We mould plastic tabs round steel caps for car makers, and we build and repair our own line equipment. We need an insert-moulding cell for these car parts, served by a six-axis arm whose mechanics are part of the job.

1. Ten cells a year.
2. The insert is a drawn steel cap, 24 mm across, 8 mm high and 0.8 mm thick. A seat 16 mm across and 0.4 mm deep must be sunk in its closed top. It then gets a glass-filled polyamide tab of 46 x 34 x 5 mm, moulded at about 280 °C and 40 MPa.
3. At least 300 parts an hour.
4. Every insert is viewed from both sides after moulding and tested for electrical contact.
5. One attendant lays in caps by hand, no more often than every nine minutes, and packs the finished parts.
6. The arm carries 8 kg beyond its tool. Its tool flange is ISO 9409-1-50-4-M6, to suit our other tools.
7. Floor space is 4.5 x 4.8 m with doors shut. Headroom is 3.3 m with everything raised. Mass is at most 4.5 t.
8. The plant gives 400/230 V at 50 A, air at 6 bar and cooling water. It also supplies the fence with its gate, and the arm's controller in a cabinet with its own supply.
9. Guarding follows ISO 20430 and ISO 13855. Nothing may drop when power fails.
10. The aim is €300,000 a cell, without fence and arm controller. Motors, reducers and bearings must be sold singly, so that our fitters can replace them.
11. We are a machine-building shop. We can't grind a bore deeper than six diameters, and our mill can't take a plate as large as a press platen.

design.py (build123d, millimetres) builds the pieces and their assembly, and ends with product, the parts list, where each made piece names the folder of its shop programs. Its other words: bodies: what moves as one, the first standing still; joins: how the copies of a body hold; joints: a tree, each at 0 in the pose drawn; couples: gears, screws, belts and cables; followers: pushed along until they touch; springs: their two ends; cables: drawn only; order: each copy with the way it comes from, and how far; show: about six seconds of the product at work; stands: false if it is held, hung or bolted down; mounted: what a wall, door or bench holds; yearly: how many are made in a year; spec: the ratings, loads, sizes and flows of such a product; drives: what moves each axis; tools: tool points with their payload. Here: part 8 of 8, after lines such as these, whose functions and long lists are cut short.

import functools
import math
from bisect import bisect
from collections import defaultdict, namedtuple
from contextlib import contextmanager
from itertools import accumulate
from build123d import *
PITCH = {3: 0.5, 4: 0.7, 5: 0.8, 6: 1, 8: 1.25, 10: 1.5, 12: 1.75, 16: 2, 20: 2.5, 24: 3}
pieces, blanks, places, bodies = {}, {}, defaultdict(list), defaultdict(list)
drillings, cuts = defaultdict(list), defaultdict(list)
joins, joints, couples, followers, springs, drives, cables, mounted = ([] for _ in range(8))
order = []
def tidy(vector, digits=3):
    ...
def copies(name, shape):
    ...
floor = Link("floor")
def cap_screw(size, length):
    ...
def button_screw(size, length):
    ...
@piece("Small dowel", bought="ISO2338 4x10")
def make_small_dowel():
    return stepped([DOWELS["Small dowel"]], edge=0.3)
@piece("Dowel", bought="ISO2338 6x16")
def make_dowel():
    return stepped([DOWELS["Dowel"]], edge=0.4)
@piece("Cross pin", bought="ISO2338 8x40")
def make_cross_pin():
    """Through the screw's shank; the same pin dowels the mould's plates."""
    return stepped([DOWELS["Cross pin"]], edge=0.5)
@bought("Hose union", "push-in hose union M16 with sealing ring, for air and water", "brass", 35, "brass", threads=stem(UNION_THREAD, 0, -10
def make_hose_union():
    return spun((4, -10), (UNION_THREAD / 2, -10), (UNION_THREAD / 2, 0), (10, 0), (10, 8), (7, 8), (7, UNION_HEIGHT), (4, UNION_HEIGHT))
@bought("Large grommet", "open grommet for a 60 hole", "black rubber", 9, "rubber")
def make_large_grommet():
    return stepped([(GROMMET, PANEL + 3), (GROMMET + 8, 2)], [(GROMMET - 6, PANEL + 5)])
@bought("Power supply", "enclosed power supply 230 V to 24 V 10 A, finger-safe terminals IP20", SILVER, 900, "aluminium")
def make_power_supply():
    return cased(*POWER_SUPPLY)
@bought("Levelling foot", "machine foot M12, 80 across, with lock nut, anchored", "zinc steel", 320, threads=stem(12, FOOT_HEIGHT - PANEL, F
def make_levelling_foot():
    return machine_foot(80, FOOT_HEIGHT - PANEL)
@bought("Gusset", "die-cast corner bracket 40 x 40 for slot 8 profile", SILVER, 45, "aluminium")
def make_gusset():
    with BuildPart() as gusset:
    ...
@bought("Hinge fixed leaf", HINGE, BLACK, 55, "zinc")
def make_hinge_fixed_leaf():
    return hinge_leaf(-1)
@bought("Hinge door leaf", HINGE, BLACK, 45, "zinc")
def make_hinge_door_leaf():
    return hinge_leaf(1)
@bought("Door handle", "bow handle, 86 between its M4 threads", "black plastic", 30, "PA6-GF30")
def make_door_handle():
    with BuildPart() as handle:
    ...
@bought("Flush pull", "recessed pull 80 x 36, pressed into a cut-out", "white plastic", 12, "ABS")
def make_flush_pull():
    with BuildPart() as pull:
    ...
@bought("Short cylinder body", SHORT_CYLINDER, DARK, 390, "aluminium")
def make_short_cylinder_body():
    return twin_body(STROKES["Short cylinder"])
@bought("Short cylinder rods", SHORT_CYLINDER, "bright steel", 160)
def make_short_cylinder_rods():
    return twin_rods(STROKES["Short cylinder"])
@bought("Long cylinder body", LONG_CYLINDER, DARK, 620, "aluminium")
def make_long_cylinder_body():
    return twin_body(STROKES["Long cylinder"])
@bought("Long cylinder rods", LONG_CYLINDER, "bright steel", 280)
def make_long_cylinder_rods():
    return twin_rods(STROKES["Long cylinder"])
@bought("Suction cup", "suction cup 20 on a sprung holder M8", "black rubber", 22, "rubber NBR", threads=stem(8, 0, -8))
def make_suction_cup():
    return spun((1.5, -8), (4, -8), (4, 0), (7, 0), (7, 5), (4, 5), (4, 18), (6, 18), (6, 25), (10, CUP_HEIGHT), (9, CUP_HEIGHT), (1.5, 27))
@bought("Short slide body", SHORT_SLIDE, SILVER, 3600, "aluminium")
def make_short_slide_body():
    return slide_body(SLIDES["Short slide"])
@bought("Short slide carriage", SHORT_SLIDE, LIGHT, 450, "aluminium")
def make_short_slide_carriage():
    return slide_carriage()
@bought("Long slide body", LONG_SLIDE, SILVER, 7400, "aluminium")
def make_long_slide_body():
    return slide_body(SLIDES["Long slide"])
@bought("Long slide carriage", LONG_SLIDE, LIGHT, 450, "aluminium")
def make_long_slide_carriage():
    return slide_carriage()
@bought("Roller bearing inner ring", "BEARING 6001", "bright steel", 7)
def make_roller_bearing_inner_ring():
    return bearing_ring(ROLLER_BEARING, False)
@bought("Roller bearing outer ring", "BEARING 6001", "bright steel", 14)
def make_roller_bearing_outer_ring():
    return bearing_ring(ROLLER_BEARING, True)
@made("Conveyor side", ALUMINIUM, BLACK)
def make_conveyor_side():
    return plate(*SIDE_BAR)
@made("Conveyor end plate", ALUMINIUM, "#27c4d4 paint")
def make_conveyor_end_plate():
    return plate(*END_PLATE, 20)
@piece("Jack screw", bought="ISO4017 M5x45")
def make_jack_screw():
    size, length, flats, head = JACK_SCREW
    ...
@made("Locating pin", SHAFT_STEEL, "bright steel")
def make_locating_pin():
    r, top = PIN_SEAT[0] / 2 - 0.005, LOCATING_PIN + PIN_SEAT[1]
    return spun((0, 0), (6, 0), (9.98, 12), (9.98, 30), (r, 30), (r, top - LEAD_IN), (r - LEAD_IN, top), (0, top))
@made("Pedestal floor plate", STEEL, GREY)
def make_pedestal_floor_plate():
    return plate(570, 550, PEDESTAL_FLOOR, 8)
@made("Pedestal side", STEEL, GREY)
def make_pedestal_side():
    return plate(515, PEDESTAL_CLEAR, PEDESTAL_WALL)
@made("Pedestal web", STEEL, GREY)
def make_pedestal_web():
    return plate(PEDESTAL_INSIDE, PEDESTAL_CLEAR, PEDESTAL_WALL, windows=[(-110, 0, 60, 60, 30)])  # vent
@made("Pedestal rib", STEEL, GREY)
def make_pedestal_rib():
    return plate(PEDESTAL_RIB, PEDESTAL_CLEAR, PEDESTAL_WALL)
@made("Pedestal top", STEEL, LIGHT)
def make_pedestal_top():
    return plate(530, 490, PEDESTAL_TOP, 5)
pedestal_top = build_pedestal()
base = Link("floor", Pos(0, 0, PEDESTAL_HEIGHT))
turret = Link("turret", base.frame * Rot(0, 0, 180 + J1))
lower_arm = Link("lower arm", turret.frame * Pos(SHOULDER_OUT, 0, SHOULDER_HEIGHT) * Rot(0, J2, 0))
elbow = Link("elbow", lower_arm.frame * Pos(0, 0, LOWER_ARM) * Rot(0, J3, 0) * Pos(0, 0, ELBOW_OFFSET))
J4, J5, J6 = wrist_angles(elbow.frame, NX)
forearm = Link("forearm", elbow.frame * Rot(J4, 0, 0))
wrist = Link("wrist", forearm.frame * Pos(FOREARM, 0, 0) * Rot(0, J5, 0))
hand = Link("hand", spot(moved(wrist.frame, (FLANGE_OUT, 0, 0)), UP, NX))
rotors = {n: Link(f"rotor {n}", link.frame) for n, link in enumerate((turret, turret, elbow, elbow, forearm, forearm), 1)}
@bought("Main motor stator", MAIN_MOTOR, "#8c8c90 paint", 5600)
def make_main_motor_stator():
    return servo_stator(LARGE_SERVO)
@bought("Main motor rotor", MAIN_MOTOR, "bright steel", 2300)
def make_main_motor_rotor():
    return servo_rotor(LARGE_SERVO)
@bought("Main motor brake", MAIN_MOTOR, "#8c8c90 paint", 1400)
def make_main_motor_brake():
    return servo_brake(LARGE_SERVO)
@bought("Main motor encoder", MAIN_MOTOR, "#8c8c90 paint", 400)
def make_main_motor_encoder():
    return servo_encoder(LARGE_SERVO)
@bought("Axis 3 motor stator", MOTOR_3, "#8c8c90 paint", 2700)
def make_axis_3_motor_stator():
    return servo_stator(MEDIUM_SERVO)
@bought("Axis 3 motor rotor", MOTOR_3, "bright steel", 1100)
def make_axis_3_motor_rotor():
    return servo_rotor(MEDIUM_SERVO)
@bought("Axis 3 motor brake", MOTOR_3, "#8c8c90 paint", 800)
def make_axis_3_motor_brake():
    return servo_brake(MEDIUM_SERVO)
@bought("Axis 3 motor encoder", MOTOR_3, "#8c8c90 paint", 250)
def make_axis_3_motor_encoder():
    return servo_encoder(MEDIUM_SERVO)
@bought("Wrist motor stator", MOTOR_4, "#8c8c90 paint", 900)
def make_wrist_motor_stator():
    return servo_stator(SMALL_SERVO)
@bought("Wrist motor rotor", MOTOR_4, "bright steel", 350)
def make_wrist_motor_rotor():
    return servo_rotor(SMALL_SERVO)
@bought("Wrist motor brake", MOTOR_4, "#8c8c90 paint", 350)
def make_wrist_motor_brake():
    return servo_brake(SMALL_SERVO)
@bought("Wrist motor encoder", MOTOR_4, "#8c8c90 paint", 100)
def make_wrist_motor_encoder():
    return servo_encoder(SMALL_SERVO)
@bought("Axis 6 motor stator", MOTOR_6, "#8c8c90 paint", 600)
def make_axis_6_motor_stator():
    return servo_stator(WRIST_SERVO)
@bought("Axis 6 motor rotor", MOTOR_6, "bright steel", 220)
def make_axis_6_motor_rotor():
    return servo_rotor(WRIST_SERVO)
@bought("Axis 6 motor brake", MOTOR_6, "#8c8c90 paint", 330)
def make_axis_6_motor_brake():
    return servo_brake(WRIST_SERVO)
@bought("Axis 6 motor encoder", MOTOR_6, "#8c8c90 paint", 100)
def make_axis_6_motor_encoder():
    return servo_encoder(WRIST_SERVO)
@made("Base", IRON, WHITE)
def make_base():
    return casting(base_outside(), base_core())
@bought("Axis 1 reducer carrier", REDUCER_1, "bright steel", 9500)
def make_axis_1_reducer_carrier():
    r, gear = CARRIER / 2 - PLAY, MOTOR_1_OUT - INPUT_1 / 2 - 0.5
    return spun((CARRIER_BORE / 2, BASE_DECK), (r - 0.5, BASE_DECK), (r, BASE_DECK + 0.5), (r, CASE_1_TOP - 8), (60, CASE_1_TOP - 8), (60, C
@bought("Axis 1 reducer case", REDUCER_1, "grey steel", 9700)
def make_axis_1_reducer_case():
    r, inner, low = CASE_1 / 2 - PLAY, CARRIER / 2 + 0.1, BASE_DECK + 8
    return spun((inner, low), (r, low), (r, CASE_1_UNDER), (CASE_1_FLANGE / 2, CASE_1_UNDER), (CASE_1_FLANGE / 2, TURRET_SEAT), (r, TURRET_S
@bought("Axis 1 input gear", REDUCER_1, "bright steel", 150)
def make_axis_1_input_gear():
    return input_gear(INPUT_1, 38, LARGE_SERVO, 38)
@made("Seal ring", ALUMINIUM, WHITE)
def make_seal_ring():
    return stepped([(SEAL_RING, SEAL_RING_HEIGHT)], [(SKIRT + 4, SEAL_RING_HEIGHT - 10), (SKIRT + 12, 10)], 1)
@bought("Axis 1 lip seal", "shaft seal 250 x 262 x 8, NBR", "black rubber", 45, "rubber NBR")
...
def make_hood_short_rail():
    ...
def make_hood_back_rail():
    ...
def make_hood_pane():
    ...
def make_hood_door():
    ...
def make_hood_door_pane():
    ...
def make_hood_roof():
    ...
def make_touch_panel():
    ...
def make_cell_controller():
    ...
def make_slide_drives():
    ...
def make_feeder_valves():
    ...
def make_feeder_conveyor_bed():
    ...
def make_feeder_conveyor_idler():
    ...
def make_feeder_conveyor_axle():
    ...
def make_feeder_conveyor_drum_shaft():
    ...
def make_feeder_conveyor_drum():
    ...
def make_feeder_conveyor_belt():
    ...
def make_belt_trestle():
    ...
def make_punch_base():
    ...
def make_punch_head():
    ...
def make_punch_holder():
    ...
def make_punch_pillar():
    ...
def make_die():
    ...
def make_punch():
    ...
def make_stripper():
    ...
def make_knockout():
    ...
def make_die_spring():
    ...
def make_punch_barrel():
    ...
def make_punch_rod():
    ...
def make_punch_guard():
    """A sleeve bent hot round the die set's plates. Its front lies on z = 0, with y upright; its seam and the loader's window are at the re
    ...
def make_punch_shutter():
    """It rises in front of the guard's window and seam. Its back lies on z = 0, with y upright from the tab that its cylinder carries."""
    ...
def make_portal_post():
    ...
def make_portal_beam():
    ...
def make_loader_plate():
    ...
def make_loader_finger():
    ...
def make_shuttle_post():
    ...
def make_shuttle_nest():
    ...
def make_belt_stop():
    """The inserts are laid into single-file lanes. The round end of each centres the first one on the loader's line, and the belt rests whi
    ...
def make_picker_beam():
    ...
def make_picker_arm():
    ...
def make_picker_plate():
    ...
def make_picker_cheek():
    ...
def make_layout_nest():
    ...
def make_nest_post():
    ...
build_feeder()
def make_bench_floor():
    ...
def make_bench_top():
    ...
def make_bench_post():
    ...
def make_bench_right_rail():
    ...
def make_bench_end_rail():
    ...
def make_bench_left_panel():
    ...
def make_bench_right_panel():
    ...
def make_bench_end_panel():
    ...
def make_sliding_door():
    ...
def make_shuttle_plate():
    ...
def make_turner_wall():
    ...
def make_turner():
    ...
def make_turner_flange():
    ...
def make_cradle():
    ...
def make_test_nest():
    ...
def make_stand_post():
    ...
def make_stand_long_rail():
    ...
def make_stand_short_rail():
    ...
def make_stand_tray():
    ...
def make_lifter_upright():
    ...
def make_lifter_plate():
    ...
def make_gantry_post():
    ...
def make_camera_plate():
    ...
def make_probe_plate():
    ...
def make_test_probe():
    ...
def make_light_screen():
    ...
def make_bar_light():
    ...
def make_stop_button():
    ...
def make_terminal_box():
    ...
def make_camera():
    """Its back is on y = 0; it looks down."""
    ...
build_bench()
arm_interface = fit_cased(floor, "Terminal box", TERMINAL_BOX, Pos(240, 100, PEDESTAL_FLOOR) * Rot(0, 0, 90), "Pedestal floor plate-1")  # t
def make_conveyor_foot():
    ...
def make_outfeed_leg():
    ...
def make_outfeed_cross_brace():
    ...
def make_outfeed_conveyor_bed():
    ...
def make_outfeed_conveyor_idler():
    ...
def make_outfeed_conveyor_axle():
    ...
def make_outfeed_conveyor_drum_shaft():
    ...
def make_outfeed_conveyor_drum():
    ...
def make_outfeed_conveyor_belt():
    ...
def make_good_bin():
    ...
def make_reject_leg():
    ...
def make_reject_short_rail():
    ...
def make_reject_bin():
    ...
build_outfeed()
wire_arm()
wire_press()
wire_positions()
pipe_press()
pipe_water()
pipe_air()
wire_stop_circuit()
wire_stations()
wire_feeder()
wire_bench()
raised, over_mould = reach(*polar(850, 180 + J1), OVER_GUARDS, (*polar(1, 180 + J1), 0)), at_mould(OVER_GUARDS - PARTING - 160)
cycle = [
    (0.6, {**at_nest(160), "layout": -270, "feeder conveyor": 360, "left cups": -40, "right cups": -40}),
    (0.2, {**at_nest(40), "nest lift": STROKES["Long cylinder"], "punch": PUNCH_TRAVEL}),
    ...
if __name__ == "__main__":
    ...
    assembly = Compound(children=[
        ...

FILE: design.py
        *copies("Table servo drive", make_table_servo_drive()),  # Table servo drive
        *copies("Contactor", make_contactor()),  # Contactor
        *copies("Main switch", make_main_switch()),  # Main switch
        *copies("Earth bar", make_earth_bar()),  # Earth bar
        *copies("Door sensor", make_door_sensor()),  # Door sensor
        *copies("Heater relays", make_heater_relays()),  # Heater relays
        *copies("Temperature limiter", make_temperature_limiter()),  # Temperature limiter
        *copies("Pump set", make_pump_set()),  # Pump set
        *copies("Clamp barrel", make_clamp_barrel()),  # Clamp barrel
        *copies("Holding valve", make_holding_valve()),  # Holding valve
        *copies("Clamp rod", make_clamp_rod()),  # Clamp rod
        *copies("Ejector barrel", make_ejector_barrel()),  # Ejector barrel
        *copies("Ejector rod", make_ejector_rod()),  # Ejector rod
        *copies("Deck", make_deck()),  # Deck
        *copies("Anvil", make_anvil()),  # Anvil
        *copies("Tie bar bush", make_tie_bar_bush()),  # Tie bar bush
        *copies("Table", make_table()),  # Table
        *copies("Crosshead", make_crosshead()),  # Crosshead
        *copies("Upper platen", make_upper_platen()),  # Upper platen
        *copies("Tie bar nut", make_tie_bar_nut()),  # Tie bar nut
        *copies("Slewing ring inner", make_slewing_ring_inner()),  # Slewing ring inner
        *copies("Tie bar", make_tie_bar()),  # Tie bar
        *copies("Slewing ring gear", make_slewing_ring_gear()),  # Slewing ring gear
        *copies("Disc springs", make_disc_springs()),  # Disc springs
        *copies("Shoulder screw", make_shoulder_screw()),  # Shoulder screw
        *copies("Table pin", make_table_pin()),  # Table pin
        *copies("Table pinion", make_table_pinion()),  # Table pinion
        *copies("Table motor", make_table_motor()),  # Table motor
        *copies("Table motor shaft", make_table_motor_shaft()),  # Table motor shaft
        *copies("Eye bolt", make_eye_bolt()),  # Eye bolt
        *copies("Mould base", make_mould_base()),  # Mould base
        *copies("Mould riser", make_mould_riser()),  # Mould riser
        *copies("Core plate", make_core_plate()),  # Core plate
        *copies("Mould frame", make_mould_frame()),  # Mould frame
        *copies("Lower cavity", make_lower_cavity()),  # Lower cavity
        *copies("Upper cavity", make_upper_cavity()),  # Upper cavity
        *copies("Ejector plate", make_ejector_plate()),  # Ejector plate
        *copies("Pin retainer", make_pin_retainer()),  # Pin retainer
        *copies("Ejector pin", make_ejector_pin()),  # Ejector pin
        *copies("Sprue puller", make_sprue_puller()),  # Sprue puller
        *copies("Guide bush", make_guide_bush()),  # Guide bush
        *copies("Water block", make_water_block()),  # Water block
        *copies("Return spring", make_return_spring()),  # Return spring
        *copies("Sprue bush", make_sprue_bush()),  # Sprue bush
        *copies("Insulating ring", make_insulating_ring()),  # Insulating ring
        *copies("Core pin", make_core_pin()),  # Core pin
        *copies("Upper mould block", make_upper_mould_block()),  # Upper mould block
        *copies("Mould top plate", make_mould_top_plate()),  # Mould top plate
        *copies("Manifold bracket", make_manifold_bracket()),  # Manifold bracket
        *copies("Junction box", make_junction_box()),  # Junction box
        *copies("Ejector switch", make_ejector_switch()),  # Ejector switch
        *copies("Sensor box", make_sensor_box()),  # Sensor box
        *copies("Coupling block", make_coupling_block()),  # Coupling block
        *copies("Flow manifold", make_flow_manifold()),  # Flow manifold
        *copies("Return manifold", make_return_manifold()),  # Return manifold
        *copies("Lift block", make_lift_block()),  # Lift block
        *copies("Lift barrel", make_lift_barrel()),  # Lift barrel
        *copies("Lift rod", make_lift_rod()),  # Lift rod
        *copies("Injection barrel", make_injection_barrel()),  # Injection barrel
        *copies("Injection rod", make_injection_rod()),  # Injection rod
        *copies("Stroke sensor", make_stroke_sensor()),  # Stroke sensor
        *copies("Stroke sensor rod", make_stroke_sensor_rod()),  # Stroke sensor rod
        *copies("Rod nut", make_rod_nut()),  # Rod nut
        *copies("Guide rod", make_guide_rod()),  # Guide rod
        *copies("Guide foot", make_guide_foot()),  # Guide foot
        *copies("Carriage head", make_carriage_head()),  # Carriage head
        *copies("Carriage foot", make_carriage_foot()),  # Carriage foot
        *copies("Feed throat", make_feed_throat()),  # Feed throat
        *copies("Oil manifold", make_oil_manifold()),  # Oil manifold
        *copies("Barrel", make_barrel()),  # Barrel
        *copies("Nozzle", make_nozzle()),  # Nozzle
        *copies("Barrel guard", make_barrel_guard()),  # Barrel guard
        *copies("Spindle housing", make_spindle_housing()),  # Spindle housing
        *copies("Spindle bush", make_spindle_bush()),  # Spindle bush
        *copies("Screw spindle", make_screw_spindle()),  # Screw spindle
        *copies("Thrust washer", make_thrust_washer()),  # Thrust washer
        *copies("Thrust race", make_thrust_race()),  # Thrust race
        *copies("Screw motor", make_screw_motor()),  # Screw motor
        *copies("Screw motor shaft", make_screw_motor_shaft()),  # Screw motor shaft
        *copies("Feed flange", make_feed_flange()),  # Feed flange
        *copies("Hopper neck", make_hopper_neck()),  # Hopper neck
        *copies("Hopper slide", make_hopper_slide()),  # Hopper slide
        *copies("Hopper lid", make_hopper_lid()),  # Hopper lid
        *copies("Band heater", make_band_heater()),  # Band heater
        *copies("Nozzle heater", make_nozzle_heater()),  # Nozzle heater
        *copies("Yoke", make_yoke()),  # Yoke
        *copies("Plasticising screw", make_plasticising_screw()),  # Plasticising screw
        *copies("Feed tube", make_feed_tube()),  # Feed tube
        *copies("Hopper wall", make_hopper_wall()),  # Hopper wall
        *copies("Guard rail", make_guard_rail()),  # Guard rail
        *copies("Guard return", make_guard_return()),  # Guard return
        *copies("Guard post", make_guard_post()),  # Guard post
        *copies("Guard corner", make_guard_corner()),  # Guard corner
        *copies("Guard door", make_guard_door()),  # Guard door
        *copies("Guard pane", make_guard_pane()),  # Guard pane
        *copies("Light curtain", make_light_curtain()),  # Light curtain
        *copies("Cap screw M6x16", cap_screw(6, 16)),  # Cap screw M6x16
        *copies("Cap screw M16x80", cap_screw(16, 80)),  # Cap screw M16x80
        *copies("Cap screw M20x70", cap_screw(20, 70)),  # Cap screw M20x70
        *copies("Cap screw M8x110", cap_screw(8, 110)),  # Cap screw M8x110
        *copies("Cap screw M12x200", cap_screw(12, 200)),  # Cap screw M12x200
        *copies("Cap screw M16x100", cap_screw(16, 100)),  # Cap screw M16x100
        *copies("Cap screw M12x80", cap_screw(12, 80)),  # Cap screw M12x80
        *copies("Button screw M4x30", button_screw(4, 30)),  # Button screw M4x30
        *copies("Button screw M4x6", button_screw(4, 6)),  # Button screw M4x6
        *copies("Feeder floor", make_feeder_floor()),  # Feeder floor
        *copies("Feeder post", make_feeder_post()),  # Feeder post
        *copies("Feeder side rail", make_feeder_side_rail()),  # Feeder side rail
        *copies("Feeder front rail", make_feeder_front_rail()),  # Feeder front rail
        *copies("Annex end rail", make_annex_end_rail()),  # Annex end rail
        *copies("Annex side rail", make_annex_side_rail()),  # Annex side rail
        *copies("Feeder short rail", make_feeder_short_rail()),  # Feeder short rail
        *copies("Feeder side panel", make_feeder_side_panel()),  # Feeder side panel
        *copies("Feeder partition", make_feeder_partition()),  # Feeder partition
        *copies("Feeder front panel", make_feeder_front_panel()),  # Feeder front panel
        *copies("Annex end panel", make_annex_end_panel()),  # Annex end panel
        *copies("Annex side panel", make_annex_side_panel()),  # Annex side panel
        *copies("Feeder short panel", make_feeder_short_panel()),  # Feeder short panel
        *copies("Feeder door", make_feeder_door()),  # Feeder door
        *copies("Annex door", make_annex_door()),  # Annex door
        *copies("Door lock", make_door_lock()),  # Door lock
        *copies("Lock cam", make_lock_cam()),  # Lock cam
        *copies("Isolator", make_isolator()),  # Isolator
        *copies("Annex partition", make_annex_partition()),  # Annex partition
        *copies("Filter fan", make_filter_fan()),  # Filter fan
        *copies("Feeder top", make_feeder_top()),  # Feeder top
        *copies("Clear top", make_clear_top()),  # Clear top
        *copies("Body washer", make_body_washer()),  # Body washer
        *copies("Hood post", make_hood_post()),  # Hood post
        *copies("Hood side rail", make_hood_side_rail()),  # Hood side rail
        *copies("Hood front rail", make_hood_front_rail()),  # Hood front rail
        *copies("Hood short rail", make_hood_short_rail()),  # Hood short rail
        *copies("Hood back rail", make_hood_back_rail()),  # Hood back rail
        *copies("Hood pane", make_hood_pane()),  # Hood pane
        *copies("Hood door", make_hood_door()),  # Hood door
        *copies("Hood door pane", make_hood_door_pane()),  # Hood door pane
        *copies("Hood roof", make_hood_roof()),  # Hood roof
        *copies("Touch panel", make_touch_panel()),  # Touch panel
        *copies("Cell controller", make_cell_controller()),  # Cell controller
        *copies("Slide drives", make_slide_drives()),  # Slide drives
        *copies("Feeder valves", make_feeder_valves()),  # Feeder valves
        *copies("Feeder conveyor bed", make_feeder_conveyor_bed()),  # Feeder conveyor bed
        *copies("Feeder conveyor idler", make_feeder_conveyor_idler()),  # Feeder conveyor idler
        *copies("Feeder conveyor axle", make_feeder_conveyor_axle()),  # Feeder conveyor axle
        *copies("Feeder conveyor drum shaft", make_feeder_conveyor_drum_shaft()),  # Feeder conveyor drum shaft
        *copies("Feeder conveyor drum", make_feeder_conveyor_drum()),  # Feeder conveyor drum
        *copies("Feeder conveyor belt", make_feeder_conveyor_belt()),  # Feeder conveyor belt
        *copies("Belt trestle", make_belt_trestle()),  # Belt trestle
        *copies("Punch base", make_punch_base()),  # Punch base
        *copies("Punch head", make_punch_head()),  # Punch head
        *copies("Punch holder", make_punch_holder()),  # Punch holder
        *copies("Punch pillar", make_punch_pillar()),  # Punch pillar
        *copies("Die", make_die()),  # Die
        *copies("Punch", make_punch()),  # Punch
        *copies("Stripper", make_stripper()),  # Stripper
        *copies("Knockout", make_knockout()),  # Knockout
        *copies("Die spring", make_die_spring()),  # Die spring
        *copies("Punch barrel", make_punch_barrel()),  # Punch barrel
        *copies("Punch rod", make_punch_rod()),  # Punch rod
        *copies("Punch guard", make_punch_guard()),  # Punch guard
        *copies("Punch shutter", make_punch_shutter()),  # Punch shutter
        *copies("Portal post", make_portal_post()),  # Portal post
        *copies("Portal beam", make_portal_beam()),  # Portal beam
        *copies("Loader plate", make_loader_plate()),  # Loader plate
        *copies("Loader finger", make_loader_finger()),  # Loader finger
        *copies("Shuttle post", make_shuttle_post()),  # Shuttle post
        *copies("Shuttle nest", make_shuttle_nest()),  # Shuttle nest
        *copies("Belt stop", make_belt_stop()),  # Belt stop
        *copies("Picker beam", make_picker_beam()),  # Picker beam
        *copies("Picker arm", make_picker_arm()),  # Picker arm
        *copies("Picker plate", make_picker_plate()),  # Picker plate
        *copies("Picker cheek", make_picker_cheek()),  # Picker cheek
        *copies("Layout nest", make_layout_nest()),  # Layout nest
        *copies("Nest post", make_nest_post()),  # Nest post
        *copies("Button screw M8x20", button_screw(8, 20)),  # Button screw M8x20
        *copies("Bench floor", make_bench_floor()),  # Bench floor
        *copies("Bench top", make_bench_top()),  # Bench top
        *copies("Bench post", make_bench_post()),  # Bench post
        *copies("Bench right rail", make_bench_right_rail()),  # Bench right rail
        *copies("Bench end rail", make_bench_end_rail()),  # Bench end rail
        *copies("Bench left panel", make_bench_left_panel()),  # Bench left panel
        *copies("Bench right panel", make_bench_right_panel()),  # Bench right panel
        *copies("Bench end panel", make_bench_end_panel()),  # Bench end panel
        *copies("Sliding door", make_sliding_door()),  # Sliding door
        *copies("Shuttle plate", make_shuttle_plate()),  # Shuttle plate
        *copies("Turner wall", make_turner_wall()),  # Turner wall
        *copies("Turner", make_turner()),  # Turner
        *copies("Turner flange", make_turner_flange()),  # Turner flange
        *copies("Cradle", make_cradle()),  # Cradle
        *copies("Test nest", make_test_nest()),  # Test nest
        *copies("Stand post", make_stand_post()),  # Stand post
        *copies("Stand long rail", make_stand_long_rail()),  # Stand long rail
        *copies("Stand short rail", make_stand_short_rail()),  # Stand short rail
        *copies("Stand tray", make_stand_tray()),  # Stand tray
        *copies("Lifter upright", make_lifter_upright()),  # Lifter upright
        *copies("Lifter plate", make_lifter_plate()),  # Lifter plate

        *copies("Gantry post", make_gantry_post()),  # Gantry post
        *copies("Camera plate", make_camera_plate()),  # Camera plate
        *copies("Probe plate", make_probe_plate()),  # Probe plate
        *copies("Test probe", make_test_probe()),  # Test probe
        *copies("Light screen", make_light_screen()),  # Light screen
        *copies("Bar light", make_bar_light()),  # Bar light
        *copies("Stop button", make_stop_button()),  # Stop button
        *copies("Terminal box", make_terminal_box()),  # Terminal box
        *copies("Camera", make_camera()),  # Camera
        *copies("Conveyor foot", make_conveyor_foot()),  # Conveyor foot
        *copies("Outfeed leg", make_outfeed_leg()),  # Outfeed leg
        *copies("Outfeed cross brace", make_outfeed_cross_brace()),  # Outfeed cross brace
        *copies("Outfeed conveyor bed", make_outfeed_conveyor_bed()),  # Outfeed conveyor bed
        *copies("Outfeed conveyor idler", make_outfeed_conveyor_idler()),  # Outfeed conveyor idler
        *copies("Outfeed conveyor axle", make_outfeed_conveyor_axle()),  # Outfeed conveyor axle
        *copies("Outfeed conveyor drum shaft", make_outfeed_conveyor_drum_shaft()),  # Outfeed conveyor drum shaft
        *copies("Outfeed conveyor drum", make_outfeed_conveyor_drum()),  # Outfeed conveyor drum
        *copies("Outfeed conveyor belt", make_outfeed_conveyor_belt()),  # Outfeed conveyor belt
        *copies("Good bin", make_good_bin()),  # Good bin
        *copies("Reject leg", make_reject_leg()),  # Reject leg
        *copies("Reject short rail", make_reject_short_rail()),  # Reject short rail
        *copies("Reject bin", make_reject_bin()),  # Reject bin
    ])

for name, words in pieces.items():
    if "bought" in words and (tapped := [hole for hole in drillings[name] if hole.tap]):
        words.setdefault("threads", []).extend({"male": False, "d": hole.tap, "pitch": PITCH[hole.tap], "from": hole.at, "to": tidy(Vector(hole.at) + Vector(hole.along) * hole.tap_depth)} for hole in tapped)

product = {
    "name": "Insert-moulding cell for car parts, served by a six-axis arm",
    "yearly": 10,
    "pieces": pieces,
    "bodies": {"floor": [], **bodies},
    "joins": joins,
    "joints": joints,
    "couples": couples,
    "followers": followers,
    "springs": springs,
    "drives": drives,
    "cables": cables,
    "order": order,
    "tools": [{"on": insert_plate, "at": hand.at(TOOL_CENTRE, 0, TOOL_BOTTOM), "payload_kg": 8}],  # 20 kg at the flange, less the tool's 12
    "stands": False,
    "mounted": mounted,  # anchored to the floor, but for the bin stand, which only stands there; the anchors, the fence and the arm's controller are left out
    "show": [{"move": move, "seconds": seconds} for seconds, move in cycle],
    "spec": {"grams": 3_800_000, "volts": 400, "hot": {"Nozzle heater-1": 260, **{f"Band heater-{n}": 280 for n in (1, 2, 3, 4)}}, "mates": [[tool_flange, f"PCD {TOOL_CIRCLE}"]]},
}
